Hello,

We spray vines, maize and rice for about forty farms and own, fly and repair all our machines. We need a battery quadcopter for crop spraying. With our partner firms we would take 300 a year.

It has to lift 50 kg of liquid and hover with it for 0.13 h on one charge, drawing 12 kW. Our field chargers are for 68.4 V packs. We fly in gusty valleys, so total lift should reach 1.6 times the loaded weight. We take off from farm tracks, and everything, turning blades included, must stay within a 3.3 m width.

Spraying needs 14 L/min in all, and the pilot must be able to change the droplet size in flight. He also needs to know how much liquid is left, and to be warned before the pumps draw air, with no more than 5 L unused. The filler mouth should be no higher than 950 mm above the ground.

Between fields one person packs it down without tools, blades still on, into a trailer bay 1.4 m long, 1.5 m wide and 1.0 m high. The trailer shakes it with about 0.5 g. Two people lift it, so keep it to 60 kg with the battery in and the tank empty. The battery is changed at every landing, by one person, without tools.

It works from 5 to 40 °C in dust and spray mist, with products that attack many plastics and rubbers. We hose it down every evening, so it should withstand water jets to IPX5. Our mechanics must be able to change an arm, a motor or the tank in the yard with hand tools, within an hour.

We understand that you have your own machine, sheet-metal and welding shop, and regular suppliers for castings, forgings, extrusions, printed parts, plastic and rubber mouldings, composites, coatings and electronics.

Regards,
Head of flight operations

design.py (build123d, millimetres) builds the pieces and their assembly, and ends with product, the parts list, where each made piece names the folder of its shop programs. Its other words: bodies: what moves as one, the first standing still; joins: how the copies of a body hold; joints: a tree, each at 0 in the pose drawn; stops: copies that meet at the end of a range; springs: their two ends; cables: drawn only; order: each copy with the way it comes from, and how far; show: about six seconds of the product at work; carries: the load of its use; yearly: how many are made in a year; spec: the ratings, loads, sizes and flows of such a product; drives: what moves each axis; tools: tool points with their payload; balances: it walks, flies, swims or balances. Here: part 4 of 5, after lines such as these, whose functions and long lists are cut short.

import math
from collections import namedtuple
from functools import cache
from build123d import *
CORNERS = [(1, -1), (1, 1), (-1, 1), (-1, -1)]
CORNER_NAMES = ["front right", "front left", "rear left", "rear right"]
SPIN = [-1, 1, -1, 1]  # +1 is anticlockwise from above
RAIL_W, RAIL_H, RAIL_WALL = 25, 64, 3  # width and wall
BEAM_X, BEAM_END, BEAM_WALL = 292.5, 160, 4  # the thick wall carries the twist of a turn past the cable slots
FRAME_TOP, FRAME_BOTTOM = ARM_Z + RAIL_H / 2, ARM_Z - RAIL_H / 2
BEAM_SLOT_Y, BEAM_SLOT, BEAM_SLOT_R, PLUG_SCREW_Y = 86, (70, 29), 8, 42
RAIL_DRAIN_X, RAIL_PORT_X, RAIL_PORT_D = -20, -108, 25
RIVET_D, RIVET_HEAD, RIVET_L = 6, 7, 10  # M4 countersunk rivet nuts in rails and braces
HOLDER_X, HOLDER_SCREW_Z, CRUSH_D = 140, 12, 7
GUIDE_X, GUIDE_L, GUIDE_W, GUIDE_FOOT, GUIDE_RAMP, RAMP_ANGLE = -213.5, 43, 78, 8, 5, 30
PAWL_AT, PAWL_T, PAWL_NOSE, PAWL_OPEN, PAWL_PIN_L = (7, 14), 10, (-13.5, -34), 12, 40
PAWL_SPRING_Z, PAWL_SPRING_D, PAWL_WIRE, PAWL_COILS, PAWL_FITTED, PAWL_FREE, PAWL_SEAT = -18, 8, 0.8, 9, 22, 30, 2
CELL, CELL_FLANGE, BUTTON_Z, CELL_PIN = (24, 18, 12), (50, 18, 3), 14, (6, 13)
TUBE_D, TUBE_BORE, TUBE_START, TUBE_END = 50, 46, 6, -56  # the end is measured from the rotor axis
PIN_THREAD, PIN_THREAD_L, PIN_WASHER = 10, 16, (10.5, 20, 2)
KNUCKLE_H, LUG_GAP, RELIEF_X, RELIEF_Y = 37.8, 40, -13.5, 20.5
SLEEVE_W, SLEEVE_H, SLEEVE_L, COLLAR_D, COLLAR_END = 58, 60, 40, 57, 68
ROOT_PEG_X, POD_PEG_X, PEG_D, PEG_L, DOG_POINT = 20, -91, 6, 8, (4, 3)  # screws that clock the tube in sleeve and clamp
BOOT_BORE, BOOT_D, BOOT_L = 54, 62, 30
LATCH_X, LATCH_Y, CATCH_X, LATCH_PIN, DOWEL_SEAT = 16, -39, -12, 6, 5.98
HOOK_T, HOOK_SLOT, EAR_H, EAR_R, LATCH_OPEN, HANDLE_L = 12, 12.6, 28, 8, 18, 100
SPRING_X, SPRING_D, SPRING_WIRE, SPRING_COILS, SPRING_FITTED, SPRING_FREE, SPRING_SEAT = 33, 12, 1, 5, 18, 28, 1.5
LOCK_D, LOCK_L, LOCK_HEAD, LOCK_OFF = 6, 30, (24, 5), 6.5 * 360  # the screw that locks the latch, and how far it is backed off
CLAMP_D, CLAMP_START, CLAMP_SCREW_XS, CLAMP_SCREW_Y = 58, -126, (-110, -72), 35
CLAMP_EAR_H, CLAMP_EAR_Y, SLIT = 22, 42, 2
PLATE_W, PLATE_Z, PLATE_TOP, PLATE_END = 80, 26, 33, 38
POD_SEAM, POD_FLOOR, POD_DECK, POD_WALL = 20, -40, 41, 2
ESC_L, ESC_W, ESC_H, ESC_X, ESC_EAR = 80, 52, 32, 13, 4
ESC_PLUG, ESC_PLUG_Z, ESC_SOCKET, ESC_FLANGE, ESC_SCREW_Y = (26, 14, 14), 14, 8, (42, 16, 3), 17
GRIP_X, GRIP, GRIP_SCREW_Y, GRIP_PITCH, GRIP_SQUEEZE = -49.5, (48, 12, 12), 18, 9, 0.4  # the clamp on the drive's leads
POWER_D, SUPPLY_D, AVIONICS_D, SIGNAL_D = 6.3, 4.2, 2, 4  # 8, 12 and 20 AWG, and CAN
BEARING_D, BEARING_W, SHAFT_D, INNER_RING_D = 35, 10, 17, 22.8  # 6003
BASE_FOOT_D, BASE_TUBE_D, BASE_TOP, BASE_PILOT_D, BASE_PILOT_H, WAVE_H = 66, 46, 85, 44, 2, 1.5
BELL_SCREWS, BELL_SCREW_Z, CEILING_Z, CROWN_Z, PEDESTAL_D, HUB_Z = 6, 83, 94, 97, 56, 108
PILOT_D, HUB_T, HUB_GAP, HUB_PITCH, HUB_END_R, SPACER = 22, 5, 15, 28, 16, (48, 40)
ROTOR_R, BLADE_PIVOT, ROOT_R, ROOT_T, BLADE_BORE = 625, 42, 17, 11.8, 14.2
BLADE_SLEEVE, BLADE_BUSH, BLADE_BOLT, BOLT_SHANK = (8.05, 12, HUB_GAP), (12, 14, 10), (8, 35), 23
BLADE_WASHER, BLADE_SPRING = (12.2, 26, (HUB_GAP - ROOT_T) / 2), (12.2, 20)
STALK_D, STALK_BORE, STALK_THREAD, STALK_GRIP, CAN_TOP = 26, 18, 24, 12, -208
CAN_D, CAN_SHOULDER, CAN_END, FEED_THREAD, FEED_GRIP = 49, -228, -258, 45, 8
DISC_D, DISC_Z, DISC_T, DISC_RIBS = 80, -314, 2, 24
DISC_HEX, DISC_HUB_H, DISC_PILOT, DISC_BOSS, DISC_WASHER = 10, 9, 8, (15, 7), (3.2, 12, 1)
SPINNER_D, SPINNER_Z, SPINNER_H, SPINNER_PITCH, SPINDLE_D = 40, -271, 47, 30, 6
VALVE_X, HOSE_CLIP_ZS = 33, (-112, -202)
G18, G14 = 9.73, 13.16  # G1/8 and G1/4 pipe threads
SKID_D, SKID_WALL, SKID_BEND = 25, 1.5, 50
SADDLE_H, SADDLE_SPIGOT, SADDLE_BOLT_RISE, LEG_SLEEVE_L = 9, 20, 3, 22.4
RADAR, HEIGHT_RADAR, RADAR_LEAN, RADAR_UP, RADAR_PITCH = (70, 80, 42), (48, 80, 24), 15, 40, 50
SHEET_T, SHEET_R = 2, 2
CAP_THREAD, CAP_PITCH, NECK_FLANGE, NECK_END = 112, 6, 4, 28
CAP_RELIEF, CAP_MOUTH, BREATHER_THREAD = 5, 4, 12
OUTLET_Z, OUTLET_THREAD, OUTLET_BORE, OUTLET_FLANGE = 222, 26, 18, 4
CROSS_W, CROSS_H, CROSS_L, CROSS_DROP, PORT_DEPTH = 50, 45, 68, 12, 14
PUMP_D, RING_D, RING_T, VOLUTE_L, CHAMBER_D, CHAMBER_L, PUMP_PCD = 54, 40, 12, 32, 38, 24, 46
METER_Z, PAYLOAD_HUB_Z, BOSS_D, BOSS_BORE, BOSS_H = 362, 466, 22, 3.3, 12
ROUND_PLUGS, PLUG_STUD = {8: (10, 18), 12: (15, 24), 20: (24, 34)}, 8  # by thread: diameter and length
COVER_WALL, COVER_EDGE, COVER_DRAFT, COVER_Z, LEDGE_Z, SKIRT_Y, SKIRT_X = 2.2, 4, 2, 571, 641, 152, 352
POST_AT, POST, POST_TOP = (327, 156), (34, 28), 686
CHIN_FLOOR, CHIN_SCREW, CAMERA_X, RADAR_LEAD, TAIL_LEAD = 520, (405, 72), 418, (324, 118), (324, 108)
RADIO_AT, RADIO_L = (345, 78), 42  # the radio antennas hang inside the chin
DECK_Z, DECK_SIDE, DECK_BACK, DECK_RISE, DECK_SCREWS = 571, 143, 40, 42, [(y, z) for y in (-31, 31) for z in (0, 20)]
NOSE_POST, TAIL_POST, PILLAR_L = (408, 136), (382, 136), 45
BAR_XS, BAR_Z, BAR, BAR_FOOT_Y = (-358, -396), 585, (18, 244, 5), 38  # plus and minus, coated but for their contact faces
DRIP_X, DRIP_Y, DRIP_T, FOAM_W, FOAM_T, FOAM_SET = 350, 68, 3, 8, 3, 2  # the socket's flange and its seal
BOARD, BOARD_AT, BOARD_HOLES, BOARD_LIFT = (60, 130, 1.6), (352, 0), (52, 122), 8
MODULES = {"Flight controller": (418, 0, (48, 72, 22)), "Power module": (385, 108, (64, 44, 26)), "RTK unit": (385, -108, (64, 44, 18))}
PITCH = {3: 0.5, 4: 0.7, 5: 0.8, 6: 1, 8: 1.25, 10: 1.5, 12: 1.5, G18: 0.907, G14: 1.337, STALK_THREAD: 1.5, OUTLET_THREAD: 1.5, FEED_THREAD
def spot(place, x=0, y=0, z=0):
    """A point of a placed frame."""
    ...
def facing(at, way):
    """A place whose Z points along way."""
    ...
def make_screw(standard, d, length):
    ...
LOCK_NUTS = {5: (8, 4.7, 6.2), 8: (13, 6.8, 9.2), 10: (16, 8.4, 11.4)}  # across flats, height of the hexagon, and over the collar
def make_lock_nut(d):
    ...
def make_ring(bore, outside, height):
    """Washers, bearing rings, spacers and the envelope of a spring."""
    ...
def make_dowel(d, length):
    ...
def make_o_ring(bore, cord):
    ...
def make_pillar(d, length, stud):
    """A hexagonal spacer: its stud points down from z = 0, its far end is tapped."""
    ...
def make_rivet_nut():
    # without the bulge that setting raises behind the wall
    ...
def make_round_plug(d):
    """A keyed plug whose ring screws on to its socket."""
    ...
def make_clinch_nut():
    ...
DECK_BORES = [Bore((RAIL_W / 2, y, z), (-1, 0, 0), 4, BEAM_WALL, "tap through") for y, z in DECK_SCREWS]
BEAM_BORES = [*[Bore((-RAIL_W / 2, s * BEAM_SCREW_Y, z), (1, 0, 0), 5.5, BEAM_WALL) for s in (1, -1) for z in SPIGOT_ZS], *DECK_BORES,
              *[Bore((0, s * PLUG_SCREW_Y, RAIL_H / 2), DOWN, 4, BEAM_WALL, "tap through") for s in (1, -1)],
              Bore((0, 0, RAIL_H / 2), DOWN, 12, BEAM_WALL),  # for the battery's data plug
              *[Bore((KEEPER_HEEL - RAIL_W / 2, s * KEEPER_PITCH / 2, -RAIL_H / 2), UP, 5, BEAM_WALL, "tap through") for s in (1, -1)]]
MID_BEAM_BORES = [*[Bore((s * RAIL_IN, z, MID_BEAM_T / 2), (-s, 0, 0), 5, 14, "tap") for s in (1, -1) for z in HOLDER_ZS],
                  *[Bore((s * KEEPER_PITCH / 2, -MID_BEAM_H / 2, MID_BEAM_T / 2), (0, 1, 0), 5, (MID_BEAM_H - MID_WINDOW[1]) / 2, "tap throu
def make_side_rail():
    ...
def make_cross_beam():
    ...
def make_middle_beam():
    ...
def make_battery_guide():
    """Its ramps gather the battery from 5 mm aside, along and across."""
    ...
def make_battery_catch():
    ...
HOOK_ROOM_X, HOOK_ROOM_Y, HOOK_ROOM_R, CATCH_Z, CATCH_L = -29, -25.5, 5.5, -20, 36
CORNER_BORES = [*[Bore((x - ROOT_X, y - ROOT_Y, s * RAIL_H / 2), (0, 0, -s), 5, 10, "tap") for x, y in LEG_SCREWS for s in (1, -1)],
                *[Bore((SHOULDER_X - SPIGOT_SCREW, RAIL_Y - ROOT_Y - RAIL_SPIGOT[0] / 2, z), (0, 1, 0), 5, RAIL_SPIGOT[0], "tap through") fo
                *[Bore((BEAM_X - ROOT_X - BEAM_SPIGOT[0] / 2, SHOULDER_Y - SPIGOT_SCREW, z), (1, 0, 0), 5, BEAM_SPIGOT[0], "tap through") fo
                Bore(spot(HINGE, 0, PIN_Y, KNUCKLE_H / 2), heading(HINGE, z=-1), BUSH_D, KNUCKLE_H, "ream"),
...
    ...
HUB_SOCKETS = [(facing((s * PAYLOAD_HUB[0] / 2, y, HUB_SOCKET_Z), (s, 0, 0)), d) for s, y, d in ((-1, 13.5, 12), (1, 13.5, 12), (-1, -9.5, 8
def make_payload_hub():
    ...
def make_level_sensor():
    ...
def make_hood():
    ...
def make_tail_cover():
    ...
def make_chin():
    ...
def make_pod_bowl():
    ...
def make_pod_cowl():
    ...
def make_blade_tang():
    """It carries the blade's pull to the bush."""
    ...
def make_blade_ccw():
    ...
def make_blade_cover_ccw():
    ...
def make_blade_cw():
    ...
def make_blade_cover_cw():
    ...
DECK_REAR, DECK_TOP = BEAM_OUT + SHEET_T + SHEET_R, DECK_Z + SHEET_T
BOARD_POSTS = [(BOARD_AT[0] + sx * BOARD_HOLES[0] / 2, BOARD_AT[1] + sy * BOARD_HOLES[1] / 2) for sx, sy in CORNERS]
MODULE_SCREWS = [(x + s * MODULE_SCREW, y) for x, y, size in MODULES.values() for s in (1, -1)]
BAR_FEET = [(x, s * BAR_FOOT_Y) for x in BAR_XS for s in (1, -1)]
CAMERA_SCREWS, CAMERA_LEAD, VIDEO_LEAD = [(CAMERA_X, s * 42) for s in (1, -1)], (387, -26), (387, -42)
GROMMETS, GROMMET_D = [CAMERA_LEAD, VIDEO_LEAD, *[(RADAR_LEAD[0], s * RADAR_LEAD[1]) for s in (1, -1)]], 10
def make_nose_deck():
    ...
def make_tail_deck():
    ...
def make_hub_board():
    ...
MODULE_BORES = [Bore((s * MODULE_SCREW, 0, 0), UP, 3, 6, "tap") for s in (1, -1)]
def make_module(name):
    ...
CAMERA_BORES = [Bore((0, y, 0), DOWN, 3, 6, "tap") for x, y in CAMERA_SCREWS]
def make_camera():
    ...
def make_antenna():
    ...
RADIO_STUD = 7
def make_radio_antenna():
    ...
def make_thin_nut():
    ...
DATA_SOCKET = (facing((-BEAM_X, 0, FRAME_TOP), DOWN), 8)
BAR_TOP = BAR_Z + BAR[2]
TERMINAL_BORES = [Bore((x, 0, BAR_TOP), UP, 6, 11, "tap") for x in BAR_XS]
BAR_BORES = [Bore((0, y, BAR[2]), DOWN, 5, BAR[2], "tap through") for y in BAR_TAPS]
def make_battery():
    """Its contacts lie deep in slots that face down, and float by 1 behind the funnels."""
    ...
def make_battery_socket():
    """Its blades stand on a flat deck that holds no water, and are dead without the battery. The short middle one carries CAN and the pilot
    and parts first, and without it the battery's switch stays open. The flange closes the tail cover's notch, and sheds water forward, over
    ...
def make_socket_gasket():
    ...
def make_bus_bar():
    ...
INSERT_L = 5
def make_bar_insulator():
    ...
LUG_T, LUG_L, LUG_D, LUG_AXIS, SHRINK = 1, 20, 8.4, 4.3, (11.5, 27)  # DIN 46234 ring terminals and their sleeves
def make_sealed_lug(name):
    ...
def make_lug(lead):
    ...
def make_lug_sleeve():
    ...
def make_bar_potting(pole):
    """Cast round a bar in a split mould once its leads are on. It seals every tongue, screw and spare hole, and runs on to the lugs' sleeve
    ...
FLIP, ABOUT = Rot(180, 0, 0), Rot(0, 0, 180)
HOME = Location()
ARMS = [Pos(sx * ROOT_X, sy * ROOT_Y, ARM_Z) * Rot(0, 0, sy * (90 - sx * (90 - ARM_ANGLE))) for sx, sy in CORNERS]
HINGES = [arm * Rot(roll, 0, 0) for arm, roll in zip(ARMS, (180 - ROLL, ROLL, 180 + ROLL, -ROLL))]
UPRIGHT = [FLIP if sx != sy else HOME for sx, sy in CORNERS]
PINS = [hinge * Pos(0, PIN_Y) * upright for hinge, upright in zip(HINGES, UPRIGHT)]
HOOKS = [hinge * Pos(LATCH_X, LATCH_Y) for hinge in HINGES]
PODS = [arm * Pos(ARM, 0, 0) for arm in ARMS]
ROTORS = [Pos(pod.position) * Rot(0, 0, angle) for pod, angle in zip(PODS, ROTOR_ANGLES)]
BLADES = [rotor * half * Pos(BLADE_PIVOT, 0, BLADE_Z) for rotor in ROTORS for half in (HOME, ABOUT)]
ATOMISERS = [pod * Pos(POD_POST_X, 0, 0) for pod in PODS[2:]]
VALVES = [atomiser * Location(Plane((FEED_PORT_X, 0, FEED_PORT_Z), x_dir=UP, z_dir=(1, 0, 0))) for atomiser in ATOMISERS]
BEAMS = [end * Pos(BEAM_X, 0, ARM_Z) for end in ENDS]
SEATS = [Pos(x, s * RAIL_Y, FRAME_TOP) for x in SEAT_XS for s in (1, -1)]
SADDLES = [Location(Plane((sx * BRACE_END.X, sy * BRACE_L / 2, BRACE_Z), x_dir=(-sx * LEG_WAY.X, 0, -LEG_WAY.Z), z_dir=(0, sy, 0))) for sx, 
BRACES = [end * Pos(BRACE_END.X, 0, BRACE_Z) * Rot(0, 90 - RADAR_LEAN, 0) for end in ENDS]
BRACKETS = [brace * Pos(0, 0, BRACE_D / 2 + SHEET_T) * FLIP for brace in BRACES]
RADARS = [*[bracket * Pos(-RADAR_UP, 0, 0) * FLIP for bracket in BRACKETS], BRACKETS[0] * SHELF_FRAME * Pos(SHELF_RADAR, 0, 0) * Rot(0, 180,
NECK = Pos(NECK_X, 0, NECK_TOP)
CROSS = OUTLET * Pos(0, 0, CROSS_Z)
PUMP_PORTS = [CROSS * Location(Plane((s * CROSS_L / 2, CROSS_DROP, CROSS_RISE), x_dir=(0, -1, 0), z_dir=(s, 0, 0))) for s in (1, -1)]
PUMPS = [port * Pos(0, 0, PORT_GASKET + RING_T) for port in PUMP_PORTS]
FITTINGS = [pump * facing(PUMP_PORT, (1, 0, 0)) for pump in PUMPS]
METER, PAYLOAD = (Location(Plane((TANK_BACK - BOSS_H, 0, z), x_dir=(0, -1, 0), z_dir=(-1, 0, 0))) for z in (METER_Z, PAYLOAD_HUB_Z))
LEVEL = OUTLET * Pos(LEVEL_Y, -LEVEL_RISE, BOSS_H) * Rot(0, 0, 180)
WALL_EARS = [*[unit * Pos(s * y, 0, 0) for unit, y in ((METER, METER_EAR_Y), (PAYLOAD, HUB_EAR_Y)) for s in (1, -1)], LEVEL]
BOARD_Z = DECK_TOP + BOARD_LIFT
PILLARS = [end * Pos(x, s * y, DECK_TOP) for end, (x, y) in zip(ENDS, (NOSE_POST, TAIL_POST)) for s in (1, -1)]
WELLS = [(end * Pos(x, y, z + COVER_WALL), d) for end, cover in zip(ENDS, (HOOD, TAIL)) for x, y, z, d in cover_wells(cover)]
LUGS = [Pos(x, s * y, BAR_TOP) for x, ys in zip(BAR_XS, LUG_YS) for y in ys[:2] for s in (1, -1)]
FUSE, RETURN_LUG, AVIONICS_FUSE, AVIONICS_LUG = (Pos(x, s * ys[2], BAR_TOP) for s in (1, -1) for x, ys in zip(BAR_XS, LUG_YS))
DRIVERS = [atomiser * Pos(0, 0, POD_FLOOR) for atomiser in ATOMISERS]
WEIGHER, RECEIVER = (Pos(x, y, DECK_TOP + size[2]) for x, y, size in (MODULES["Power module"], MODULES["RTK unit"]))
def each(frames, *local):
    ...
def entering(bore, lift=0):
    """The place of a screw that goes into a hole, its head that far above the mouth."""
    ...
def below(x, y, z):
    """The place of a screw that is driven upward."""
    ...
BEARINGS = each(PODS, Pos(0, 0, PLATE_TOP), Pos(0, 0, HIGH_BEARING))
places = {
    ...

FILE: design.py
    "Brace": BRACES, "Brace saddle": SADDLES, "Brace screw": each(BRACE_BOLTS, facing((-SKID_D / 2, 0, 0), (-1, 0, 0))),
    "Leg sleeve": each(BRACE_BOLTS, facing((SKID_WALL + 0.6 - SKID_D / 2, 0, 0), (1, 0, 0))),
    "Radar bracket": BRACKETS[:1], "Radar plate": BRACKETS[1:], "Bracket screw": each(BRACES, *[entering(bore, SHEET_T) for bore in BRACE_BORES]),
    "Radar": RADARS[:2], "Height radar": RADARS[2:], "Radar screw": each(RADARS, *[entering(bore, SHEET_T) for bore in RADAR_BORES]),
    # fold joints
    "Fold bush": each(PINS, Pos(0, 0, KNUCKLE_H / 2), below(0, 0, -KNUCKLE_H / 2)),
    "Catch pin": [hinge * Pos(CATCH_X, LATCH_Y) * (HOME if sy > 0 else FLIP) * Pos(0, 0, CATCH_Z) for hinge, (sx, sy) in zip(HINGES, CORNERS)],
    "Front sleeve": HINGES[:2], "Rear sleeve": HINGES[2:], "Fold pin": each(PINS, Pos(0, 0, SLEEVE_H / 2)),
    "Fold washer": each(PINS, below(0, 0, -SLEEVE_H / 2)), "Fold nut": each(PINS, below(0, 0, -SLEEVE_H / 2 - PIN_WASHER[2])),
    "Latch hook": HOOKS, "Latch pin": [hook * upright * below(0, 0, EAR_H / 2) for hook, upright in zip(HOOKS, UPRIGHT)],
    "Latch spring": each(HINGES, facing((SPRING_X, -SLEEVE_W / 2 + SPRING_SEAT, 0), (0, -1, 0))),
    "Lock screw": each(HOOKS, facing((LOCK_X, HOOK_FLOOR + SPRING_SEAT - LOCK_L, 0), (0, -1, 0))),
    "Tube screw": [frame * Pos(x, 0, TUBE_D / 2) for frames in zip(HINGES, PODS) for frame, x in zip(frames, (ROOT_PEG_X, POD_PEG_X))],
    "Arm tube": ARMS, "Root boot": each(ARMS, facing((SLEEVE_L, 0, 0), (1, 0, 0))),
    # pods and motors
    "Motor mount": PODS, "Clamp screw": each(PODS, *[below(x, CLAMP_SCREW_Y, -CLAMP_EAR_H / 2) for x in CLAMP_SCREW_XS]),
    "Pod cowl": PODS, "Cowl screw": each(PODS, *[Pos(x, y, PLATE_TOP + POD_WALL) for x, y in COWL_SCREWS]),

    "Motor base": PODS, "Stator": PODS, "Motor screw": each(PODS, *[below(x, y, PLATE_Z) for x, y in MOTOR_SCREWS]),
    "Bearing outer ring": BEARINGS, "Bearing inner ring": BEARINGS, "Wave washer": each(PODS, Pos(0, 0, WAVE_Z)),
    "Bearing spacer": each(ROTORS, Pos(0, 0, LOW_SHOULDER)), "Crown spacer": each(ROTORS, Pos(0, 0, BASE_TOP)),
    "Rotor shaft": ROTORS, "Rotor crown": ROTORS, "Rotor yoke": ROTORS, "Magnet ring": ROTORS, "Yoke screw": each(ROTORS, *map(entering, YOKE_BORES)),
    "Shaft washer": each(ROTORS, below(0, 0, PLATE_TOP)), "Shaft screw": each(ROTORS, below(0, 0, PLATE_TOP - 2)),
    "Speed controller": PODS, "Drive plug": each(PODS, Location(ESC_MOUTH)), "Pod pillar": each(PODS, *[below(x, y, PLATE_Z - ESC_EAR) for x, y in POD_POSTS]), "Pod bowl": PODS,
    "Phase plug": each(PODS, Location(PHASE_MOUTH)), "Flange screw": each(PODS, *[entering(bore, ESC_FLANGE[2]) for bore in ESC_BORES]),
    "Lead clamp": each(PODS, GRIP_FRAME, GRIP_FRAME * ABOUT), "Grip screw": each(PODS, *[below(x, y, ESC_PLUG_Z - GRIP[1]) for x, y in GRIP_SCREWS]),
    "Bowl screw": each(PODS[:2], *[below(x, y, POD_FLOOR) for x, y in POD_POSTS]),
    # propellers
    "Hub plate": each(ROTORS, Pos(0, 0, HUB_Z), Pos(0, 0, HUB_Z + HUB_T + HUB_GAP)), "Hub spacer": each(ROTORS, Pos(0, 0, HUB_Z + HUB_T)),
    "Hub screw": each(ROTORS, *[Pos(x, y, HUB_Z + 2 * HUB_T + HUB_GAP) for x, y in HUB_SCREWS]),
    **{f"{name} {hand}": [blade for k, blade in enumerate(BLADES) if SPIN[k // 2] == spin] for name in ("Blade", "Blade cover") for hand, spin in (("CW", -1), ("CCW", 1))},
    "Blade tang": BLADES, "Blade bush": each(BLADES, Pos(0, 0, -BLADE_BUSH[2] / 2)), "Blade sleeve": each(BLADES, Pos(0, 0, -HUB_GAP / 2)),
    "Blade washer": each(BLADES, Pos(0, 0, ROOT_T / 2)), "Blade spring": each(BLADES, Pos(0, 0, -HUB_GAP / 2)),
    "Blade bolt": each(BLADES, Pos(0, 0, HUB_GAP / 2 + HUB_T)), "Blade nut": each(BLADES, below(0, 0, -HUB_GAP / 2 - HUB_T)),
    # atomisers
    "Atomiser hanger": ATOMISERS, "Hanger screw": each(PODS[2:], *[below(x, y, HANGER_SEAT) for x, y in POD_POSTS]),
    "Atomiser stalk": ATOMISERS, "Atomiser can": ATOMISERS, "Atomiser feed": ATOMISERS, "Atomiser motor": ATOMISERS, "Atomiser spindle": ATOMISERS,
    "Feed screw": each(ATOMISERS, *[below(0, s * SPINNER_PITCH / 2, FEED_SEAT_Z) for s in (1, -1)]),
    "Disc hub": ATOMISERS, "Atomiser disc": ATOMISERS, "Disc washer": each(ATOMISERS, below(0, 0, DISC_Z)), "Disc screw": each(ATOMISERS, below(0, 0, DISC_Z - DISC_WASHER[2])),
    "Atomiser driver": DRIVERS, "Driver screw": each(ATOMISERS, *[entering(bore, 3) for bore in DRIVER_BORES]), "Driver plug": each(DRIVERS, *[at for at, d in DRIVER_SOCKETS]),
    "Drip valve": VALVES, "Valve stud": VALVES, "Hose clip": each(ATOMISERS, *[Pos(0, 0, z) for z in HOSE_CLIP_ZS]),
    # tank and pumps
    "Tank": [HOME], "Filler neck": [NECK], "Strainer": [NECK * Pos(0, 0, NECK_END - 3)], "Filler cap": [NECK], "Cap gasket": [NECK * below(0, 0, CAP_ROOF)],
    "Breather": [NECK * Pos(0, 0, CAP_DECK)], "Tank outlet": [OUTLET], "Tank boss": each(WALL_EARS, Pos(0, 0, -BOSS_H)), "Tank shoe": each(SEATS, Pos(0, 0, BUTTON_Z)),
    "Port gasket": [CROSS * FLIP, CROSS * Pos(0, 0, CROSS_H), *PUMP_PORTS], "Pump cross": [CROSS], "Drain plug": [OUTLET * Pos(0, 0, DRAIN_Z)], "Outlet screen": [OUTLET],
    "Lock ring": [*each(PUMPS, Pos(0, 0, -RING_T)), OUTLET * Pos(0, 0, OUTLET_FLANGE)], "Pump housing": PUMPS, "Pump motor": PUMPS, "Pump shaft": PUMPS, "Impeller": PUMPS,
    "Impeller screw": each(PUMPS, below(0, 0, HUB_TIP)),
    "Pump seal": each(PUMPS, Pos(0, 0, VOLUTE_L - PUMP_NOSE + 2.6)), "Pump screw": each(PUMPS, *[below(x, y, 0) for x, y in PUMP_SCREWS]), "Hose fitting": FITTINGS,
    "Flow meter": [METER], "Payload hub": [PAYLOAD], "Level sensor": [LEVEL], "Boss screw": each(WALL_EARS, Pos(0, 0, WALL_EAR)),
    "Payload plug": [PAYLOAD * at for at, d in HUB_SOCKETS[:2]], "Signal plug": [PAYLOAD * HUB_SOCKETS[2][0], DATA_SOCKET[0]], "Supply plug": [PAYLOAD * HUB_SOCKETS[3][0]],
    # nose and tail
    "Nose deck": [Pos(0, 0, DECK_Z)], "Tail deck": [ABOUT * Pos(0, 0, DECK_Z)], "Deck screw": each(BEAMS, *[entering(bore, SHEET_T) for bore in DECK_BORES]),
    "Cover pillar": PILLARS, "Pillar screw": each(PILLARS, below(0, 0, -SHEET_T)),
    "Hood": [HOME], "Tail cover": [ABOUT], "Wing screw": [well for well, d in WELLS if d == 5], "Cover screw": [well for well, d in WELLS if d == 4],
    "Antenna": [Pos(POST_AT[0], s * POST_AT[1], POST_TOP - COVER_WALL) for s in (1, -1)],
    "Radio antenna": [Pos(RADIO_AT[0], s * RADIO_AT[1], DECK_Z) for s in (1, -1)], "Antenna nut": [Pos(RADIO_AT[0], s * RADIO_AT[1], DECK_TOP) for s in (1, -1)],
    "Chin": [HOME], "Chin nut": [Pos(CHIN_SCREW[0], s * CHIN_SCREW[1], DECK_TOP) for s in (1, -1)],
    "Chin screw": [below(CHIN_SCREW[0], s * CHIN_SCREW[1], DECK_Z - COVER_WALL) for s in (1, -1)],
    "Grommet": [*[Pos(x, y, DECK_Z) for x, y in GROMMETS], ABOUT * Pos(*TAIL_LEAD, DECK_Z)],
    "Hub board": [Pos(*BOARD_AT, BOARD_Z)], "Board pillar": [Pos(x, y, DECK_TOP) for x, y in BOARD_POSTS],
    "Board screw": [*[below(x, y, DECK_Z) for x, y in BOARD_POSTS], *[Pos(x, y, BOARD_Z + BOARD[2]) for x, y in BOARD_POSTS]],
    **{name: [Pos(x, y, DECK_TOP)] for name, (x, y, size) in MODULES.items()}, "Weighing module": [WEIGHER], "Receiver": [RECEIVER],
    "Camera": [Pos(CAMERA_X, 0, DECK_Z)], "Module screw": [*[Pos(x, y, DECK_TOP) for x, y in CAMERA_SCREWS], *[below(x, y, DECK_Z) for x, y in MODULE_SCREWS]],
    "Battery": [HOME], "Battery socket": [HOME], "Socket gasket": [Pos(0, 0, FRAME_TOP + DRIP_T)],
    "Plug screw": [Pos(-BEAM_X, s * PLUG_SCREW_Y, FRAME_TOP + 4) for s in (1, -1)],
    "Bus bar": [Pos(x, 0, BAR_Z) for x in BAR_XS], "Terminal screw": [below(x, 0, BAR_Z) for x in BAR_XS],
    "Bar insulator": [Pos(x, y, DECK_TOP) for x, y in BAR_FEET], "Insulator screw": [below(x, y, DECK_Z) for x, y in BAR_FEET], "Bar screw": [Pos(x, y, BAR_TOP) for x, y in BAR_FEET],
    "Cable lug": LUGS, "Fuse holder": [FUSE], "Return lug": [RETURN_LUG], "Avionics fuse": [AVIONICS_FUSE], "Avionics lug": [AVIONICS_LUG],
    "Lug screw": each([*LUGS, FUSE, RETURN_LUG, AVIONICS_FUSE, AVIONICS_LUG], Pos(0, 0, LUG_T)),
    "Plus potting": [Pos(BAR_XS[0], 0, BAR_Z)], "Minus potting": [Pos(BAR_XS[1], 0, BAR_Z)],
    "Lug sleeve": each([*LUGS, RETURN_LUG], facing((0, 0, LUG_AXIS), (1, 0, 0))),
}

SCREWS = {
    "Beam screw": ("ISO7380", 5, 16), "Rail screw": ("ISO7380", 5, 16), "Guide screw": ("ISO7380", 5, 25), "Seat screw": ("ISO7380", 4, 14), "Clip screw": ("ISO7380", 5, 12),
    "Holder screw": ("ISO7380", 5, 35), "Leg bolt": ("ISO7380", 5, 45), "Socket screw": ("ISO4762", 5, 16), "Brace screw": ("ISO7380", 5, 35),
    "Bracket screw": ("ISO7380", 4, 12), "Radar screw": ("ISO7380", 4, 8), "Clamp screw": ("ISO4762", 5, 20), "Cowl screw": ("ISO7380", 4, 8),
    "Motor screw": ("ISO10642", 5, 35), "Yoke screw": ("ISO7380", 3, 8), "Shaft screw": ("ISO7380", 6, 12), "Bowl screw": ("ISO7380", 5, 12),
    "Hub screw": ("ISO7380", 5, 35), "Hanger screw": ("ISO4762", 5, 16), "Feed screw": ("ISO4762", 3, 25),
    "Disc screw": ("ISO7380", 3, 8), "Impeller screw": ("ISO7380", 3, 8), "Pump screw": ("ISO4762", 3, 40), "Boss screw": ("TAPPING", 4.2, 13), "Deck screw": ("ISO7380", 4, 8),
    "Pillar screw": ("ISO7380", 4, 8), "Wing screw": ("ISO4762", 5, 10), "Cover screw": ("ISO7380", 4, 10), "Chin screw": ("ISO7380", 4, 8),
    "Board screw": ("ISO7380", 3, 5), "Module screw": ("ISO7380", 3, 6), "Plug screw": ("ISO7380", 4, 10), "Terminal screw": ("ISO7380", 6, 12),
    "Insulator screw": ("ISO7380", 3, 6), "Bar screw": ("ISO7380", 3, 8), "Lug screw": ("ISO7380", 5, 6),
    "Keeper screw": ("ISO7380", 5, 12), "Flange screw": ("ISO7380", 3, 8), "Grip screw": ("ISO4762", 4, 30), "Driver screw": ("ISO7380", 3, 8)}
NUTS = {"Clip nut": 5, "Holder nut": 5, "Leg nut": 5, "Fold nut": PIN_THREAD, "Blade nut": 8}
POD_PILLAR_L = PLATE_Z - ESC_EAR - POD_FLOOR - POD_WALL


@cache
def make_root_boot():
    return make_ring(BOOT_BORE, BOOT_D, BOOT_L)


@cache
def make_blade_bush():
    bore, outside, length = BLADE_BUSH
    return make_ring(bore + 0.05, outside + 0.04, length)


@cache
def make_crush_sleeve():
    return make_ring(5.2, CRUSH_D, RAIL_W - RAIL_WALL)


@cache
def make_leg_sleeve():
    return make_ring(5.2, CRUSH_D, LEG_SLEEVE_L)


GROMMET_LIP, GROMMET_WALL = 1.5, 2


@cache
def make_grommet(d, wall):
    bore, lip, top = d / 2 - GROMMET_WALL, d / 2 + GROMMET_LIP, wall + GROMMET_LIP
    return lathe_piece([(bore, -GROMMET_LIP), (lip, -GROMMET_LIP), (lip, 0), (d / 2, 0), (d / 2, wall), (lip, wall), (lip, top), (bore, top)])


@cache
def make_slot_trim():
    with BuildPart() as trim:
        for z, height, grown, mode in ((-GROMMET_LIP, GROMMET_LIP, GROMMET_LIP, Mode.ADD), (0, BEAM_WALL, 0, Mode.ADD), (BEAM_WALL, GROMMET_LIP, GROMMET_LIP, Mode.ADD),
                                       (-GROMMET_LIP, BEAM_WALL + 2 * GROMMET_LIP, -GROMMET_WALL, Mode.SUBTRACT)):
            with BuildSketch(Plane.XY.offset(z)):
                RectangleRounded(*(size + 2 * grown for size in BEAM_SLOT), BEAM_SLOT_R + grown)
            extrude(amount=height, mode=mode)
    return trim.part


@cache
def make_latch_spring():
    return make_ring(SPRING_D - 2 * SPRING_WIRE, SPRING_D, SPRING_FITTED)


@cache
def make_catch_spring():
    return make_ring(PAWL_SPRING_D - 2 * PAWL_WIRE, PAWL_SPRING_D, PAWL_FITTED)


if __name__ == "__main__":
    assembly = Compound(children=[
        *[at * make_side_rail() for at in places["Side rail"]],  # Side rail
        *[at * make_cross_beam() for at in places["Cross beam"]],  # Cross beam
        *[at * make_corner_left() for at in places["Corner left"]],  # Corner left
        *[at * make_corner_right() for at in places["Corner right"]],  # Corner right
        *[at * make_screw(*SCREWS["Beam screw"]) for at in places["Beam screw"]],  # Beam screw
        *[at * make_screw(*SCREWS["Rail screw"]) for at in places["Rail screw"]],  # Rail screw
        *[at * make_rivet_nut() for at in places["Rivet nut"]],  # Rivet nut
        *[at * make_grommet(RAIL_PORT_D, RAIL_WALL) for at in places["Port grommet"]],  # Port grommet
        *[at * make_slot_trim() for at in places["Slot trim"]],  # Slot trim
        *[at * make_middle_beam() for at in places["Middle beam"]],  # Middle beam
        *[at * make_battery_guide() for at in places["Battery guide"]],  # Battery guide
        *[at * make_ring(5.2, CRUSH_D, GUIDE_FOOT) for at in places["Guide sleeve"]],  # Guide sleeve
        *[at * make_screw(*SCREWS["Guide screw"]) for at in places["Guide screw"]],  # Guide screw
        *[at * make_battery_catch() for at in places["Battery catch"]],  # Battery catch
        *[at * make_dowel(LATCH_PIN, PAWL_PIN_L) for at in places["Catch pivot"]],  # Catch pivot
        *[at * make_catch_spring() for at in places["Catch spring"]],  # Catch spring
        *[at * make_load_cell() for at in places["Load cell"]],  # Load cell
        *[at * make_tank_seat() for at in places["Tank seat"]],  # Tank seat
        *[at * make_screw(*SCREWS["Seat screw"]) for at in places["Seat screw"]],  # Seat screw
        *[at * make_tank_keeper() for at in places["Tank keeper"]],  # Tank keeper
        *[at * make_screw(*SCREWS["Keeper screw"]) for at in places["Keeper screw"]],  # Keeper screw
        *[at * make_arm_holder() for at in places["Arm holder"]],  # Arm holder
        *[at * make_arm_clip() for at in places["Arm clip"]],  # Arm clip
        *[at * make_screw(*SCREWS["Clip screw"]) for at in places["Clip screw"]],  # Clip screw
        *[at * make_lock_nut(NUTS["Clip nut"]) for at in places["Clip nut"]],  # Clip nut
        *[at * make_crush_sleeve() for at in places["Crush sleeve"]],  # Crush sleeve
        *[at * make_screw(*SCREWS["Holder screw"]) for at in places["Holder screw"]],  # Holder screw
        *[at * make_lock_nut(NUTS["Holder nut"]) for at in places["Holder nut"]],  # Holder nut
        *[at * make_skid() for at in places["Skid"]],  # Skid
        *[at * make_foot() for at in places["Foot"]],  # Foot
        *[at * make_leg_socket() for at in places["Leg socket"]],  # Leg socket
        *[at * make_screw(*SCREWS["Leg bolt"]) for at in places["Leg bolt"]],  # Leg bolt
        *[at * make_lock_nut(NUTS["Leg nut"]) for at in places["Leg nut"]],  # Leg nut
        *[at * make_screw(*SCREWS["Socket screw"]) for at in places["Socket screw"]],  # Socket screw
        *[at * make_brace() for at in places["Brace"]],  # Brace
        *[at * make_brace_saddle() for at in places["Brace saddle"]],  # Brace saddle
        *[at * make_screw(*SCREWS["Brace screw"]) for at in places["Brace screw"]],  # Brace screw
        *[at * make_leg_sleeve() for at in places["Leg sleeve"]],  # Leg sleeve
        *[at * make_radar_bracket() for at in places["Radar bracket"]],  # Radar bracket
        *[at * make_radar_plate() for at in places["Radar plate"]],  # Radar plate
        *[at * make_screw(*SCREWS["Bracket screw"]) for at in places["Bracket screw"]],  # Bracket screw
        *[at * make_radar(RADAR) for at in places["Radar"]],  # Radar
        *[at * make_radar(HEIGHT_RADAR) for at in places["Height radar"]],  # Height radar
        *[at * make_screw(*SCREWS["Radar screw"]) for at in places["Radar screw"]],  # Radar screw
        *[at * make_fold_bush() for at in places["Fold bush"]],  # Fold bush
        *[at * make_dowel(LATCH_PIN, CATCH_L) for at in places["Catch pin"]],  # Catch pin
        *[at * make_root_sleeve() for at in places["Front sleeve"]],  # Front sleeve
        *[at * make_root_sleeve() for at in places["Rear sleeve"]],  # Rear sleeve
        *[at * make_fold_pin() for at in places["Fold pin"]],  # Fold pin
        *[at * make_ring(*PIN_WASHER) for at in places["Fold washer"]],  # Fold washer
        *[at * make_lock_nut(NUTS["Fold nut"]) for at in places["Fold nut"]],  # Fold nut
        *[at * make_latch_hook() for at in places["Latch hook"]],  # Latch hook
        *[at * make_dowel(LATCH_PIN, EAR_H) for at in places["Latch pin"]],  # Latch pin
        *[at * make_latch_spring() for at in places["Latch spring"]],  # Latch spring
        *[at * make_lock_screw() for at in places["Lock screw"]],  # Lock screw
        *[at * make_arm_tube() for at in places["Arm tube"]],  # Arm tube
        *[at * make_tube_screw() for at in places["Tube screw"]],  # Tube screw
        *[at * make_root_boot() for at in places["Root boot"]],  # Root boot
        *[at * make_motor_mount() for at in places["Motor mount"]],  # Motor mount
        *[at * make_screw(*SCREWS["Clamp screw"]) for at in places["Clamp screw"]],  # Clamp screw
        *[at * make_pod_cowl() for at in places["Pod cowl"]],  # Pod cowl
        *[at * make_screw(*SCREWS["Cowl screw"]) for at in places["Cowl screw"]],  # Cowl screw
        *[at * make_motor_base() for at in places["Motor base"]],  # Motor base
        *[at * make_stator() for at in places["Stator"]],  # Stator
        *[at * make_screw(*SCREWS["Motor screw"]) for at in places["Motor screw"]],  # Motor screw
        *[at * make_ring(INNER_RING_D + 0.1, BEARING_D, BEARING_W) for at in places["Bearing outer ring"]],  # Bearing outer ring
        *[at * make_ring(SHAFT_D, INNER_RING_D, BEARING_W) for at in places["Bearing inner ring"]],  # Bearing inner ring
        *[at * make_wave_washer(WAVE_RING, WAVE_H) for at in places["Wave washer"]],  # Wave washer
        *[at * make_bearing_spacer() for at in places["Bearing spacer"]],  # Bearing spacer
        *[at * make_crown_spacer() for at in places["Crown spacer"]],  # Crown spacer
        *[at * make_rotor_shaft() for at in places["Rotor shaft"]],  # Rotor shaft
        *[at * make_rotor_crown() for at in places["Rotor crown"]],  # Rotor crown
        *[at * make_rotor_yoke() for at in places["Rotor yoke"]],  # Rotor yoke
        *[at * make_magnet_ring() for at in places["Magnet ring"]],  # Magnet ring
        *[at * make_screw(*SCREWS["Yoke screw"]) for at in places["Yoke screw"]],  # Yoke screw
        *[at * make_ring(6.6, 22, 2) for at in places["Shaft washer"]],  # Shaft washer
        *[at * make_screw(*SCREWS["Shaft screw"]) for at in places["Shaft screw"]],  # Shaft screw
        *[at * make_speed_controller() for at in places["Speed controller"]],  # Speed controller
        *[at * make_drive_plug() for at in places["Drive plug"]],  # Drive plug
        *[at * make_phase_plug() for at in places["Phase plug"]],  # Phase plug
        *[at * make_screw(*SCREWS["Flange screw"]) for at in places["Flange screw"]],  # Flange screw
        *[at * make_lead_clamp() for at in places["Lead clamp"]],  # Lead clamp
        *[at * make_screw(*SCREWS["Grip screw"]) for at in places["Grip screw"]],  # Grip screw
        *[at * make_pillar(5, POD_PILLAR_L, 10) for at in places["Pod pillar"]],  # Pod pillar
        *[at * make_pod_bowl() for at in places["Pod bowl"]],  # Pod bowl
        *[at * make_screw(*SCREWS["Bowl screw"]) for at in places["Bowl screw"]],  # Bowl screw
        *[at * make_hub_plate() for at in places["Hub plate"]],  # Hub plate
        *[at * make_hub_spacer() for at in places["Hub spacer"]],  # Hub spacer
        *[at * make_screw(*SCREWS["Hub screw"]) for at in places["Hub screw"]],  # Hub screw
        *[at * make_blade_cw() for at in places["Blade CW"]],  # Blade CW
        *[at * make_blade_ccw() for at in places["Blade CCW"]],  # Blade CCW
        *[at * make_blade_cover_cw() for at in places["Blade cover CW"]],  # Blade cover CW
        *[at * make_blade_cover_ccw() for at in places["Blade cover CCW"]],  # Blade cover CCW
        *[at * make_blade_tang() for at in places["Blade tang"]],  # Blade tang
        *[at * make_blade_bush() for at in places["Blade bush"]],  # Blade bush
        *[at * make_wave_washer(BLADE_SPRING, BLADE_WASHER[2]) for at in places["Blade spring"]],  # Blade spring
        *[at * make_ring(*BLADE_WASHER) for at in places["Blade washer"]],  # Blade washer
        *[at * make_ring(*BLADE_SLEEVE) for at in places["Blade sleeve"]],  # Blade sleeve
        *[at * make_screw("DIN7984", *BLADE_BOLT) for at in places["Blade bolt"]],  # Blade bolt
        *[at * make_lock_nut(NUTS["Blade nut"]) for at in places["Blade nut"]],  # Blade nut
        *[at * make_atomiser_hanger() for at in places["Atomiser hanger"]],  # Atomiser hanger
        *[at * make_screw(*SCREWS["Hanger screw"]) for at in places["Hanger screw"]],  # Hanger screw
        *[at * make_atomiser_stalk() for at in places["Atomiser stalk"]],  # Atomiser stalk
        *[at * make_atomiser_can() for at in places["Atomiser can"]],  # Atomiser can
        *[at * make_atomiser_feed() for at in places["Atomiser feed"]],  # Atomiser feed
        *[at * make_atomiser_motor() for at in places["Atomiser motor"]],  # Atomiser motor
        *[at * make_atomiser_spindle() for at in places["Atomiser spindle"]],  # Atomiser spindle
        *[at * make_screw(*SCREWS["Feed screw"]) for at in places["Feed screw"]],  # Feed screw
        *[at * make_atomiser_disc() for at in places["Atomiser disc"]],  # Atomiser disc
        *[at * make_disc_hub() for at in places["Disc hub"]],  # Disc hub
        *[at * make_ring(*DISC_WASHER) for at in places["Disc washer"]],  # Disc washer
        *[at * make_screw(*SCREWS["Disc screw"]) for at in places["Disc screw"]],  # Disc screw
        *[at * make_atomiser_driver() for at in places["Atomiser driver"]],  # Atomiser driver
        *[at * make_screw(*SCREWS["Driver screw"]) for at in places["Driver screw"]],  # Driver screw
        *[at * make_round_plug(12) for at in places["Driver plug"]],  # Driver plug
        *[at * make_drip_valve() for at in places["Drip valve"]],  # Drip valve
        *[at * make_valve_stud() for at in places["Valve stud"]],  # Valve stud
        *[at * make_hose_clip() for at in places["Hose clip"]],  # Hose clip
        *[at * make_tank() for at in places["Tank"]],  # Tank
        *[at * make_filler_neck() for at in places["Filler neck"]],  # Filler neck
        *[at * make_strainer() for at in places["Strainer"]],  # Strainer
        *[at * make_filler_cap() for at in places["Filler cap"]],  # Filler cap
        *[at * make_cap_gasket() for at in places["Cap gasket"]],  # Cap gasket
        *[at * make_breather() for at in places["Breather"]],  # Breather
        *[at * make_tank_outlet() for at in places["Tank outlet"]],  # Tank outlet
        *[at * make_tank_boss() for at in places["Tank boss"]],  # Tank boss
        *[at * make_tank_shoe() for at in places["Tank shoe"]],  # Tank shoe
        *[at * make_port_gasket() for at in places["Port gasket"]],  # Port gasket
        *[at * make_pump_cross() for at in places["Pump cross"]],  # Pump cross
        *[at * make_drain_plug() for at in places["Drain plug"]],  # Drain plug
        *[at * make_outlet_screen() for at in places["Outlet screen"]],  # Outlet screen
        *[at * make_lock_ring() for at in places["Lock ring"]],  # Lock ring
        *[at * make_pump_housing() for at in places["Pump housing"]],  # Pump housing
        *[at * make_pump_motor() for at in places["Pump motor"]],  # Pump motor

        *[at * make_pump_shaft() for at in places["Pump shaft"]],  # Pump shaft
        *[at * make_impeller() for at in places["Impeller"]],  # Impeller
        *[at * make_screw(*SCREWS["Impeller screw"]) for at in places["Impeller screw"]],  # Impeller screw
        *[at * make_o_ring(35, 2) for at in places["Pump seal"]],  # Pump seal
        *[at * make_screw(*SCREWS["Pump screw"]) for at in places["Pump screw"]],  # Pump screw
        *[at * make_hose_fitting() for at in places["Hose fitting"]],  # Hose fitting
        *[at * make_flow_meter() for at in places["Flow meter"]],  # Flow meter
        *[at * make_payload_hub() for at in places["Payload hub"]],  # Payload hub
        *[at * make_round_plug(12) for at in places["Payload plug"]],  # Payload plug
        *[at * make_round_plug(8) for at in places["Signal plug"]],  # Signal plug
        *[at * make_round_plug(20) for at in places["Supply plug"]],  # Supply plug
        *[at * make_level_sensor() for at in places["Level sensor"]],  # Level sensor
        *[at * make_screw(*SCREWS["Boss screw"]) for at in places["Boss screw"]],  # Boss screw
        *[at * make_nose_deck() for at in places["Nose deck"]],  # Nose deck
        *[at * make_tail_deck() for at in places["Tail deck"]],  # Tail deck
        *[at * make_screw(*SCREWS["Deck screw"]) for at in places["Deck screw"]],  # Deck screw
        *[at * make_pillar(4, PILLAR_L, 0) for at in places["Cover pillar"]],  # Cover pillar
        *[at * make_screw(*SCREWS["Pillar screw"]) for at in places["Pillar screw"]],  # Pillar screw
        *[at * make_hood() for at in places["Hood"]],  # Hood
        *[at * make_tail_cover() for at in places["Tail cover"]],  # Tail cover
        *[at * make_screw(*SCREWS["Wing screw"]) for at in places["Wing screw"]],  # Wing screw
        *[at * make_screw(*SCREWS["Cover screw"]) for at in places["Cover screw"]],  # Cover screw
        *[at * make_antenna() for at in places["Antenna"]],  # Antenna
        *[at * make_radio_antenna() for at in places["Radio antenna"]],  # Radio antenna
        *[at * make_thin_nut() for at in places["Antenna nut"]],  # Antenna nut
        *[at * make_chin() for at in places["Chin"]],  # Chin
        *[at * make_clinch_nut() for at in places["Chin nut"]],  # Chin nut
        *[at * make_screw(*SCREWS["Chin screw"]) for at in places["Chin screw"]],  # Chin screw
        *[at * make_grommet(GROMMET_D, SHEET_T) for at in places["Grommet"]],  # Grommet
        *[at * make_hub_board() for at in places["Hub board"]],  # Hub board
        *[at * make_pillar(3, BOARD_LIFT, 0) for at in places["Board pillar"]],  # Board pillar
        *[at * make_screw(*SCREWS["Board screw"]) for at in places["Board screw"]],  # Board screw
        *[at * make_module("Flight controller") for at in places["Flight controller"]],  # Flight controller
        *[at * make_module("Power module") for at in places["Power module"]],  # Power module
        *[at * make_module("RTK unit") for at in places["RTK unit"]],  # RTK unit
        *[at * make_module("Weighing module") for at in places["Weighing module"]],  # Weighing module
        *[at * make_module("Receiver") for at in places["Receiver"]],  # Receiver
        *[at * make_camera() for at in places["Camera"]],  # Camera
        *[at * make_screw(*SCREWS["Module screw"]) for at in places["Module screw"]],  # Module screw
        *[at * make_battery() for at in places["Battery"]],  # Battery
        *[at * make_battery_socket() for at in places["Battery socket"]],  # Battery socket
        *[at * make_socket_gasket() for at in places["Socket gasket"]],  # Socket gasket
        *[at * make_screw(*SCREWS["Plug screw"]) for at in places["Plug screw"]],  # Plug screw
        *[at * make_bus_bar() for at in places["Bus bar"]],  # Bus bar
        *[at * make_screw(*SCREWS["Terminal screw"]) for at in places["Terminal screw"]],  # Terminal screw
        *[at * make_bar_insulator() for at in places["Bar insulator"]],  # Bar insulator
        *[at * make_screw(*SCREWS["Insulator screw"]) for at in places["Insulator screw"]],  # Insulator screw
        *[at * make_screw(*SCREWS["Bar screw"]) for at in places["Bar screw"]],  # Bar screw
        *[at * make_lug(POWER_D) for at in places["Cable lug"]],  # Cable lug
        *[at * make_sealed_lug("Fuse holder") for at in places["Fuse holder"]],  # Fuse holder
        *[at * make_lug(SUPPLY_D) for at in places["Return lug"]],  # Return lug
        *[at * make_sealed_lug("Avionics fuse") for at in places["Avionics fuse"]],  # Avionics fuse
        *[at * make_sealed_lug("Avionics lug") for at in places["Avionics lug"]],  # Avionics lug
        *[at * make_lug_sleeve() for at in places["Lug sleeve"]],  # Lug sleeve
        *[at * make_screw(*SCREWS["Lug screw"]) for at in places["Lug screw"]],  # Lug screw
        *[at * make_bar_potting(0) for at in places["Plus potting"]],  # Plus potting
        *[at * make_bar_potting(1) for at in places["Minus potting"]],  # Minus potting
    ])


# ======== The product

BLACK, PALE, WHITE, STEEL = "#1b1c1e plastic", "#c3d0e2 plastic", "#d3dce8 plastic", "stainless steel"
DARK, SLATE, GREY = (f"{colour} anodised aluminium" for colour in ("#232427", "#36373a", "#55565a"))
AL, AL_SHEET, NYLON, ACETAL = "aluminium 6061-T6", "aluminium 5052-H32", "PA6-GF30", "acetal (POM)"


def thread(d, start, end, male=False):
    """A thread on Z, or between two points."""
    start, end = (list(p) if hasattr(p, "__iter__") else [0, 0, p] for p in (start, end))
    return {"male": male, "d": d, "pitch": PITCH.get(d, CAP_PITCH), "from": start, "to": end}


def tapped(bores):
    return [thread(b.d, Vector(b.at), Vector(b.at) + Vector(b.along) * b.depth) for b in bores if b.kind.startswith("tap")]


def socket_threads(sockets):
    return [{**thread(d, at.position, spot(at, z=PLUG_STUD), True), "pitch": 1} for at, d in sockets]


def plug_thread(d):
    return [{**thread(d, 1, PLUG_STUD), "pitch": 1}]


def mirrored(bores):
    """The holes of the right-hand piece."""
    def other_hand(x, y, z):
        return x, -y, z

    return [b._replace(at=other_hand(*b.at), along=other_hand(*b.along)) for b in bores]


# material, finish, threads
MADE = {
    "Side rail": (AL, GREY), "Cross beam": (AL, GREY, tapped(BEAM_BORES)), "Middle beam": (AL, DARK, tapped(MID_BEAM_BORES)), "Battery guide": (ACETAL, BLACK),
    "Battery catch": (AL, DARK), "Catch spring": ("stainless steel 304", STEEL), "Socket gasket": ("foam", "black rubber"),  # closed-cell EPDM
    "Corner left": (AL, DARK, tapped(CORNER_BORES)), "Corner right": (AL, DARK, tapped(mirrored(CORNER_BORES))),
    "Tank keeper": (AL, DARK), "Tank seat": (NYLON, BLACK), "Arm holder": (NYLON, BLACK), "Arm clip": ("TPU", "black rubber"),  # 74 Shore D
    "Skid": (AL, "#303134 paint"), "Foot": ("rubber EPDM", "black rubber"), "Leg socket": (AL, DARK),
    "Brace saddle": (AL, DARK, tapped(SADDLE_BORES)), "Brace": (AL, SLATE), "Radar bracket": (AL_SHEET, DARK), "Radar plate": (AL_SHEET, DARK),
    "Front sleeve": (AL, DARK, tapped(SLEEVE_BORES)), "Rear sleeve": (AL, "aluminium", tapped(SLEEVE_BORES)), "Root boot": ("rubber EPDM", "black rubber"),
    "Latch hook": ("aluminium 7075-T6", DARK, tapped(HOOK_BORES)), "Latch spring": ("stainless steel 304", STEEL),
    "Motor mount": (AL, DARK, tapped(MOUNT_BORES)), "Pod cowl": (NYLON, BLACK), "Pod bowl": (NYLON, BLACK), "Motor base": (AL, DARK),
    "Bearing spacer": (AL, "aluminium"), "Crown spacer": (AL, "aluminium"), "Rotor shaft": ("stainless steel 420", STEEL, tapped(SHAFT_BORES)),
    "Rotor crown": (AL, DARK, tapped(CROWN_BORES)), "Rotor yoke": ("mild steel S235", "#48494d paint"),
    "Hub plate": ("aluminium 7075-T6", DARK), "Hub spacer": (AL, "aluminium"), "Blade tang": ("aluminium 7075-T6", DARK), "Lead clamp": (ACETAL, BLACK),
    **dict.fromkeys(("Blade CW", "Blade CCW", "Blade cover CW", "Blade cover CCW"), (NYLON, "#262d3b plastic")),
    "Atomiser hanger": (AL, "aluminium", tapped(HANGER_BORES + DRIVER_BORES)), "Disc hub": ("stainless steel 304", STEEL),
    "Atomiser stalk": (AL, SLATE, [thread(STALK_THREAD, z + way * 3, z + way * STALK_GRIP, True) for z, way in ((HANGER_END, 1), (CAN_TOP, -1))]),
    "Atomiser can": (AL, DARK, [thread(STALK_THREAD, CAN_TOP, CAN_ROOF), thread(FEED_THREAD, CAN_END, CAN_END + FEED_GRIP + 2)]),
    "Atomiser feed": (AL, DARK, [thread(FEED_THREAD, CAN_END + 3, FEED_TOP, True), *tapped(FEED_BORES)]), "Atomiser disc": ("PP", BLACK),
    "Tank": ("HDPE", WHITE), "Tank boss": ("HDPE", WHITE), "Tank shoe": ("HDPE", WHITE),
    "Filler neck": ("HDPE", WHITE, [thread(CAP_THREAD, NECK_FLANGE + CAP_RELIEF, NECK_END, True)]),
    "Tank outlet": ("HDPE", BLACK, [thread(OUTLET_THREAD, OUTLET_FLANGE - start, OUTLET_FLANGE - end, True) for start, end in STUD_THREADS]),
    "Filler cap": ("PP", BLACK, [thread(CAP_THREAD, CAP_START, CAP_ROOF - CAP_RELIEF), thread(BREATHER_THREAD, CAP_ROOF, CAP_DECK)]),
    "Cap gasket": ("rubber FKM", "black rubber"), "Port gasket": ("rubber FKM", "black rubber"),
    "Pump cross": (ACETAL, BLACK, tapped(CROSS_BORES)), "Drain plug": (ACETAL, BLACK, [thread(OUTLET_THREAD, -3, PLUG_TIP, True)]),
    "Lock ring": (ACETAL, BLACK, [thread(OUTLET_THREAD, 0, RING_T)]), "Impeller": (ACETAL, "white plastic"),
    "Pump housing": (ACETAL, BLACK, [*[thread(OUTLET_THREAD, *span, True) for span in STUD_THREADS], *tapped(VOLUTE_BORES)]),
    "Nose deck": (AL_SHEET, DARK), "Tail deck": (AL_SHEET, DARK), "Hood": ("ASA", PALE), "Tail cover": ("ASA", PALE), "Chin": ("ASA", "#aab3bf plastic"),
    "Hub board": ("FR4", "green plastic"), "Bus bar": ("copper", "orange paint", tapped(BAR_BORES))}
PUMP_MOTOR, SPINNER = "brushless pump motor 50 to 90 V 150 W with driver and shaft seal", "sealed brushless atomiser motor 40 x 47, stator 34 x 26, for 18S, 550 W on a liquid-cooled seat, with shaft seal"
M12_PLUG, POTTING_RESIN = "sealed keyed M12 plug, 4 poles 250 V 16 A", "re-enterable polyurethane potting compound"
MOTOR = "frameless outrunner motor 134 x 25, 36 slots, 42 poles, 45 rpm/V, for 18S, 8 kW peak"
DRIP_VALVE = "swivelling push-in elbow G1/8 x 8 with seal and anti-drip valve"
# what is ordered, material, finish, grams, threads
BOUGHT = {
    "Arm tube": ("carbon fibre tube 50 x 46, cut to length and drilled", "carbon fibre", "#2b2c2f plastic", 335),
    "Fold pin": ("shoulder screw ISO 7379 12 x 60 M10, class 12.9, zinc flake", "alloy steel 42CrMo4", "zinc steel", 78, [thread(PIN_THREAD, -SLEEVE_H, -SLEEVE_H - PIN_THREAD_L, True)]),
    "Fold bush": ("flanged bronze-backed PTFE plain bearing 12 x 14 x 15", "phosphor bronze", "brass", 6), "Shaft washer": ("washer DIN 440 M6", STEEL, STEEL, 5),
    "Catch pin": (f"hardened dowel pin ISO 8734 {LATCH_PIN} x {CATCH_L} C1", "stainless steel 420", STEEL, 8),
    "Latch pin": (f"hardened dowel pin ISO 8734 {LATCH_PIN} x {EAR_H} C1", "stainless steel 420", STEEL, 6),
    "Catch pivot": (f"dowel pin ISO 8734 {LATCH_PIN} x {PAWL_PIN_L} C1", "stainless steel 420", STEEL, 9),
    "Lock screw": (f"knurled thumb screw DIN 653 M{LOCK_D} x {LOCK_L} with dog point and nylon patch", STEEL, STEEL, 22, [thread(LOCK_D, 0, DOG_POINT[1] - LOCK_L, True)]),
    "Tube screw": (f"dog-point set screw ISO 4028 M{PEG_D} x {PEG_L} with locking patch", STEEL, STEEL, 1, [thread(PEG_D, 0, PEG_L - DOG_POINT[1], True)]),
    "Wave washer": ("wave washer for a 35 mm bearing seat, 28 x 34.5 x 0.3", "spring steel", "blackened steel", 0.8),
    "Guide sleeve": ("spacer sleeve 7 x 5.2 x 8", "aluminium", "aluminium", 0.4), "Hose clip": ("hose clip 26 / 8", "PA6", BLACK, 2),
    "Blade bolt": (f"low-head cap screw DIN 7984 M8 x 45, class 10.9, zinc flake, {BOLT_SHANK} of plain shank, cut to {BLADE_BOLT[1]}", "alloy steel 42CrMo4", "blackened steel", 17,
                   [thread(BLADE_BOLT[0], -BOLT_SHANK, -BLADE_BOLT[1], True)]),
    "Blade nut": ("full-height lock nut ISO 7040 M8, class 10, zinc flake", "alloy steel 42CrMo4", "zinc steel", 5, [thread(BLADE_BOLT[0], 0, LOCK_NUTS[BLADE_BOLT[0]][2])]),
    "Blade bush": ("bronze-backed PTFE plain bearing 12 x 14 x 10", "phosphor bronze", "brass", 3), "Blade washer": ("thrust washer 12.2 x 26 x 1.6", "PA6", "white plastic", 0.8),
    "Blade spring": ("wave washer 12.2 x 20 x 0.3, 2 high", "stainless spring steel 301", STEEL, 0.5), "Disc washer": ("wide washer 3.2 x 12 x 1 A4", STEEL, STEEL, 0.8),
    "Blade sleeve": ("hardened and ground spacer sleeve 12 x 8 x 15", "stainless steel 420", STEEL, 7), "Leg sleeve": ("spacer sleeve 7 x 5.2, cut to 22.4", "aluminium", "aluminium", 1),
    "Rivet nut": ("countersunk rivet nut M4 x 10", "aluminium", "aluminium", 0.5, [thread(4, -4, -RIVET_L)]),
    "Port grommet": ("cable grommet 21 x 25 x 3", "rubber EPDM", "black rubber", 2), "Slot trim": ("edge trim for 4 mm plate, cut to length", "rubber EPDM", "black rubber", 3),
    "Pump seal": ("O-ring 35 x 2 FKM", "rubber FKM", "black rubber", 0.7),
    "Stator": (MOTOR, "electrical steel", "copper", 950, tapped(STATOR_BORES)), "Magnet ring": (MOTOR, "neodymium", "nickel", 270),
    "Speed controller": ("potted field-oriented motor controller 90 V 200 A, CAN", "aluminium", DARK, 260, tapped(ESC_BORES)),
    "Drive plug": ("sealed keyed flange plug, 2 poles 100 V 150 A and 3 signal pins", "PA6-GF30 V0", BLACK, 16),
    "Phase plug": ("sealed keyed flange plug with side entry, 3 poles 100 V 150 A", "PA6-GF30 V0", BLACK, 18),
    "Crush sleeve": ("spacer sleeve 7 x 5.2 x 22", "aluminium", "aluminium", 1), "Grommet": ("cable grommet 6 x 10 x 2", "rubber EPDM", "black rubber", 0.5),
    "Pod pillar": ("hexagon spacer M5 x 60 male-female", "aluminium", "aluminium", 10, [thread(5, 0, -10, True), thread(5, POD_PILLAR_L, POD_PILLAR_L - 12.5)]),
    "Cover pillar": ("hexagon spacer M4 x 45", "aluminium", "aluminium", 4, [thread(4, 0, 10), thread(4, PILLAR_L, PILLAR_L - 10)]),
    "Board pillar": ("hexagon spacer M3 x 8", "brass", "brass", 1, [thread(3, 0, BOARD_LIFT)]),
    "Bar insulator": ("stand-off insulator 12 high, blind M3 inserts", "PBT-GF30 V0", "red plastic", 3, [thread(3, z, z + INSERT_L) for z in (0, BAR_Z - DECK_TOP - INSERT_L)]),
    "Atomiser motor": (SPINNER, "aluminium", DARK, 205, tapped(SPINNER_BORES)), "Atomiser spindle": (SPINNER, STEEL, STEEL, 18, tapped(SPINDLE_BORES)),
    "Atomiser driver": ("potted brushless motor driver 50 to 90 V 12 A, CAN, two M12 sockets", "aluminium", DARK, 30, socket_threads(DRIVER_SOCKETS)),
    "Driver plug": (M12_PLUG, "PA6", BLACK, 9, plug_thread(12)), "Outlet screen": ("finger suction screen 18 x 75, 50 mesh stainless cloth on a cage", "PP", "blue plastic", 10),
    "Drip valve": (DRIP_VALVE, "PP", "#9a9da2 plastic", 10), "Valve stud": (DRIP_VALVE, "PP", "#9a9da2 plastic", 2, [thread(G18, 0, -7, True)]),
    "Pump motor": (PUMP_MOTOR, "aluminium", DARK, 314, tapped(PUMP_MOTOR_BORES)), "Pump shaft": (PUMP_MOTOR, STEEL, STEEL, 21, tapped(PUMP_SHAFT_BORES)),
    "Hose fitting": ("push-in fitting G1/4 x 12 with seal", "PP", BLACK, 8, [thread(G14, 0, -6, True)]),
    "Strainer": ("filler basket strainer 90 x 90", "PP", "blue plastic", 36), "Breather": ("breather valve M12 x 1.5 with seal", "PP", BLACK, 3, [thread(BREATHER_THREAD, 0, -6, True)]),
    "Flow meter": ("two-channel flow meter 12 V, 0.3 to 10 L/min each", "PP", BLACK, 120), "Level sensor": ("capacitive level sensor 12 V", "PP", BLACK, 18),
    "Payload hub": ("potted cable hub 90 V 40 A, CAN, one M20, two M12 and one M8 socket", "PA6", BLACK, 110, socket_threads(HUB_SOCKETS)),
    "Payload plug": (M12_PLUG, "PA6", BLACK, 9, plug_thread(12)), "Signal plug": ("sealed keyed M8 plug, 4 poles 30 V 4 A", "PA6", BLACK, 4, plug_thread(8)),
    "Supply plug": ("sealed keyed M20 plug, 2 poles 250 V 40 A", "PA6", BLACK, 24, plug_thread(20)),
    "Load cell": ("flanged compression load cell with locating pin, 100 kg", STEEL, STEEL, 50),
    "Radar": ("obstacle radar 12 V 3 W, CAN", "PC", "#2c2d30 plastic", 130, tapped(RADAR_BORES)),
    "Height radar": ("radar altimeter 12 V 2 W, CAN", "PC", "#2c2d30 plastic", 70, tapped(RADAR_BORES)),
    "Flight controller": ("sealed agricultural flight controller 5 V 3 W", "aluminium", DARK, 90, tapped(MODULE_BORES)),
    "Power module": ("potted power module 50 to 90 V, CAN: two DC converters 12 V 3 A on separate inputs, and a switched, metered and current-limited output of 25 A",
                     "aluminium", DARK, 160, tapped(MODULE_BORES)),
    "RTK unit": ("sealed dual-antenna RTK positioning unit 5 V 2 W", "aluminium", DARK, 60, tapped(MODULE_BORES)),
    "Weighing module": ("potted four-channel load cell amplifier 12 V, CAN", "ABS", BLACK, 25), "Receiver": ("sealed 2.4 GHz control and video receiver 5 V 3 W", "aluminium", DARK, 35),
    "Camera": ("sealed camera with two lamps 12 V 8 W, CAN and video", "aluminium", DARK, 95, tapped(CAMERA_BORES)), "Antenna": ("helical GNSS antenna", "ABS", BLACK, 12),
    "Radio antenna": ("2.4 GHz bulkhead stub antenna", "ABS", BLACK, 6, [thread(6, 0, RADIO_STUD, True)]),
    "Battery": ("lithium battery 18S 68.4 V 30 Ah with protection, thermistor, fuse, electronic switch, CAN and recessed contacts", "PC", "#4c4c50 plastic", 14800),
    "Battery socket": ("sealed blade connector 100 V 300 A, 500 A for 10 s, with CAN and pilot contacts", "PA6-GF30 V0", BLACK, 230, tapped(TERMINAL_BORES) + socket_threads([DATA_SOCKET])),
    "Cable lug": ("crimp ring terminal 10 mm2 M5", "copper", "tin", 4), "Return lug": ("crimp ring terminal 4 mm2 M5", "copper", "tin", 3),
    "Lug sleeve": ("heat-shrink sleeve 12 / 4", "LDPE", BLACK, 0.3),
    "Fuse holder": ("sealed fuse holder on an M5 ring terminal, with 6.3 x 32 fuse 40 A 125 V DC", "copper", BLACK, 12),
    "Avionics fuse": ("sealed fuse holder on an M5 ring terminal, with 5 x 20 fuse 5 A 125 V DC", "copper", BLACK, 6),
    "Avionics lug": ("sealed crimp ring terminal 0.5 mm2 M5", "copper", "tin", 2),
    "Plus potting": (POTTING_RESIN, "polyurethane", BLACK, 60), "Minus potting": (POTTING_RESIN, "polyurethane", BLACK, 64)}
STAINLESS = ["Yoke screw", "Feed screw", "Disc screw", "Impeller screw", "Pump screw", "Boss screw"]
UNPATCHED = ["Clip screw", "Leg bolt", "Boss screw"]  # these go into lock nuts, or cut their thread in plastic
STANDARD = {**{name: f"{standard} {'M' * (standard != 'TAPPING')}{d}x{length}{' A4' * (name in STAINLESS)}{' with locking patch' * (name not in UNPATCHED)}"
               for name, (standard, d, length) in SCREWS.items()},
            **{name: f"ISO7040 M{d}" for name, d in NUTS.items() if name not in BOUGHT}, "Fold washer": f"ISO7089 M{PIN_THREAD}",
            "Bearing outer ring": "BEARING 6003", "Bearing inner ring": "BEARING 6003", "Chin nut": "CLINCH M4", "Antenna nut": "ISO4035 M6"}
pieces = {**{name: {"folder": "root_sleeve" if name.endswith("sleeve") else name.lower().replace(" ", "_"), **dict(zip(("material", "finish", "threads"), made))} for name, made in MADE.items()},
          **{name: dict(zip(("bought", "material", "finish", "grams", "threads"), bought)) for name, bought in BOUGHT.items()},
          **{name: {"bought": standard} for name, standard in STANDARD.items()}}
for name in ("Wave washer", "Blade spring"):
    pieces[name]["flexible"] = True


def copies(name, k=0, of=1):
    """The names of a piece's copies, or of the k-th of so many equal shares."""
    share = len(places[name]) // of
    return [f"{name}-{n + 1}" for n in range(k * share, (k + 1) * share)]


def share(names, k, of=4):
    return [copy for name in names for copy in copies(name, k, of)]


def place_of(copy):
    name, _, number = copy.rpartition("-")
    return places[name][int(number) - 1]


BLOCK_NAMES = ["Corner right-1", "Corner left-1", "Corner left-2", "Corner right-2"]
SLEEVE_NAMES = [*copies("Front sleeve"), *copies("Rear sleeve")]
BLADE_NAMES = [copy for k, spin in enumerate(SPIN) for copy in copies("Blade CCW" if spin > 0 else "Blade CW", k // 2, 2)]
BLADE_COVERS = [copy.replace("Blade", "Blade cover") for copy in BLADE_NAMES]
BLADE_JOINTS = [f"{corner} blade {n}" for corner in CORNER_NAMES for n in (1, 2)]
SIDES = ["left", "right"]
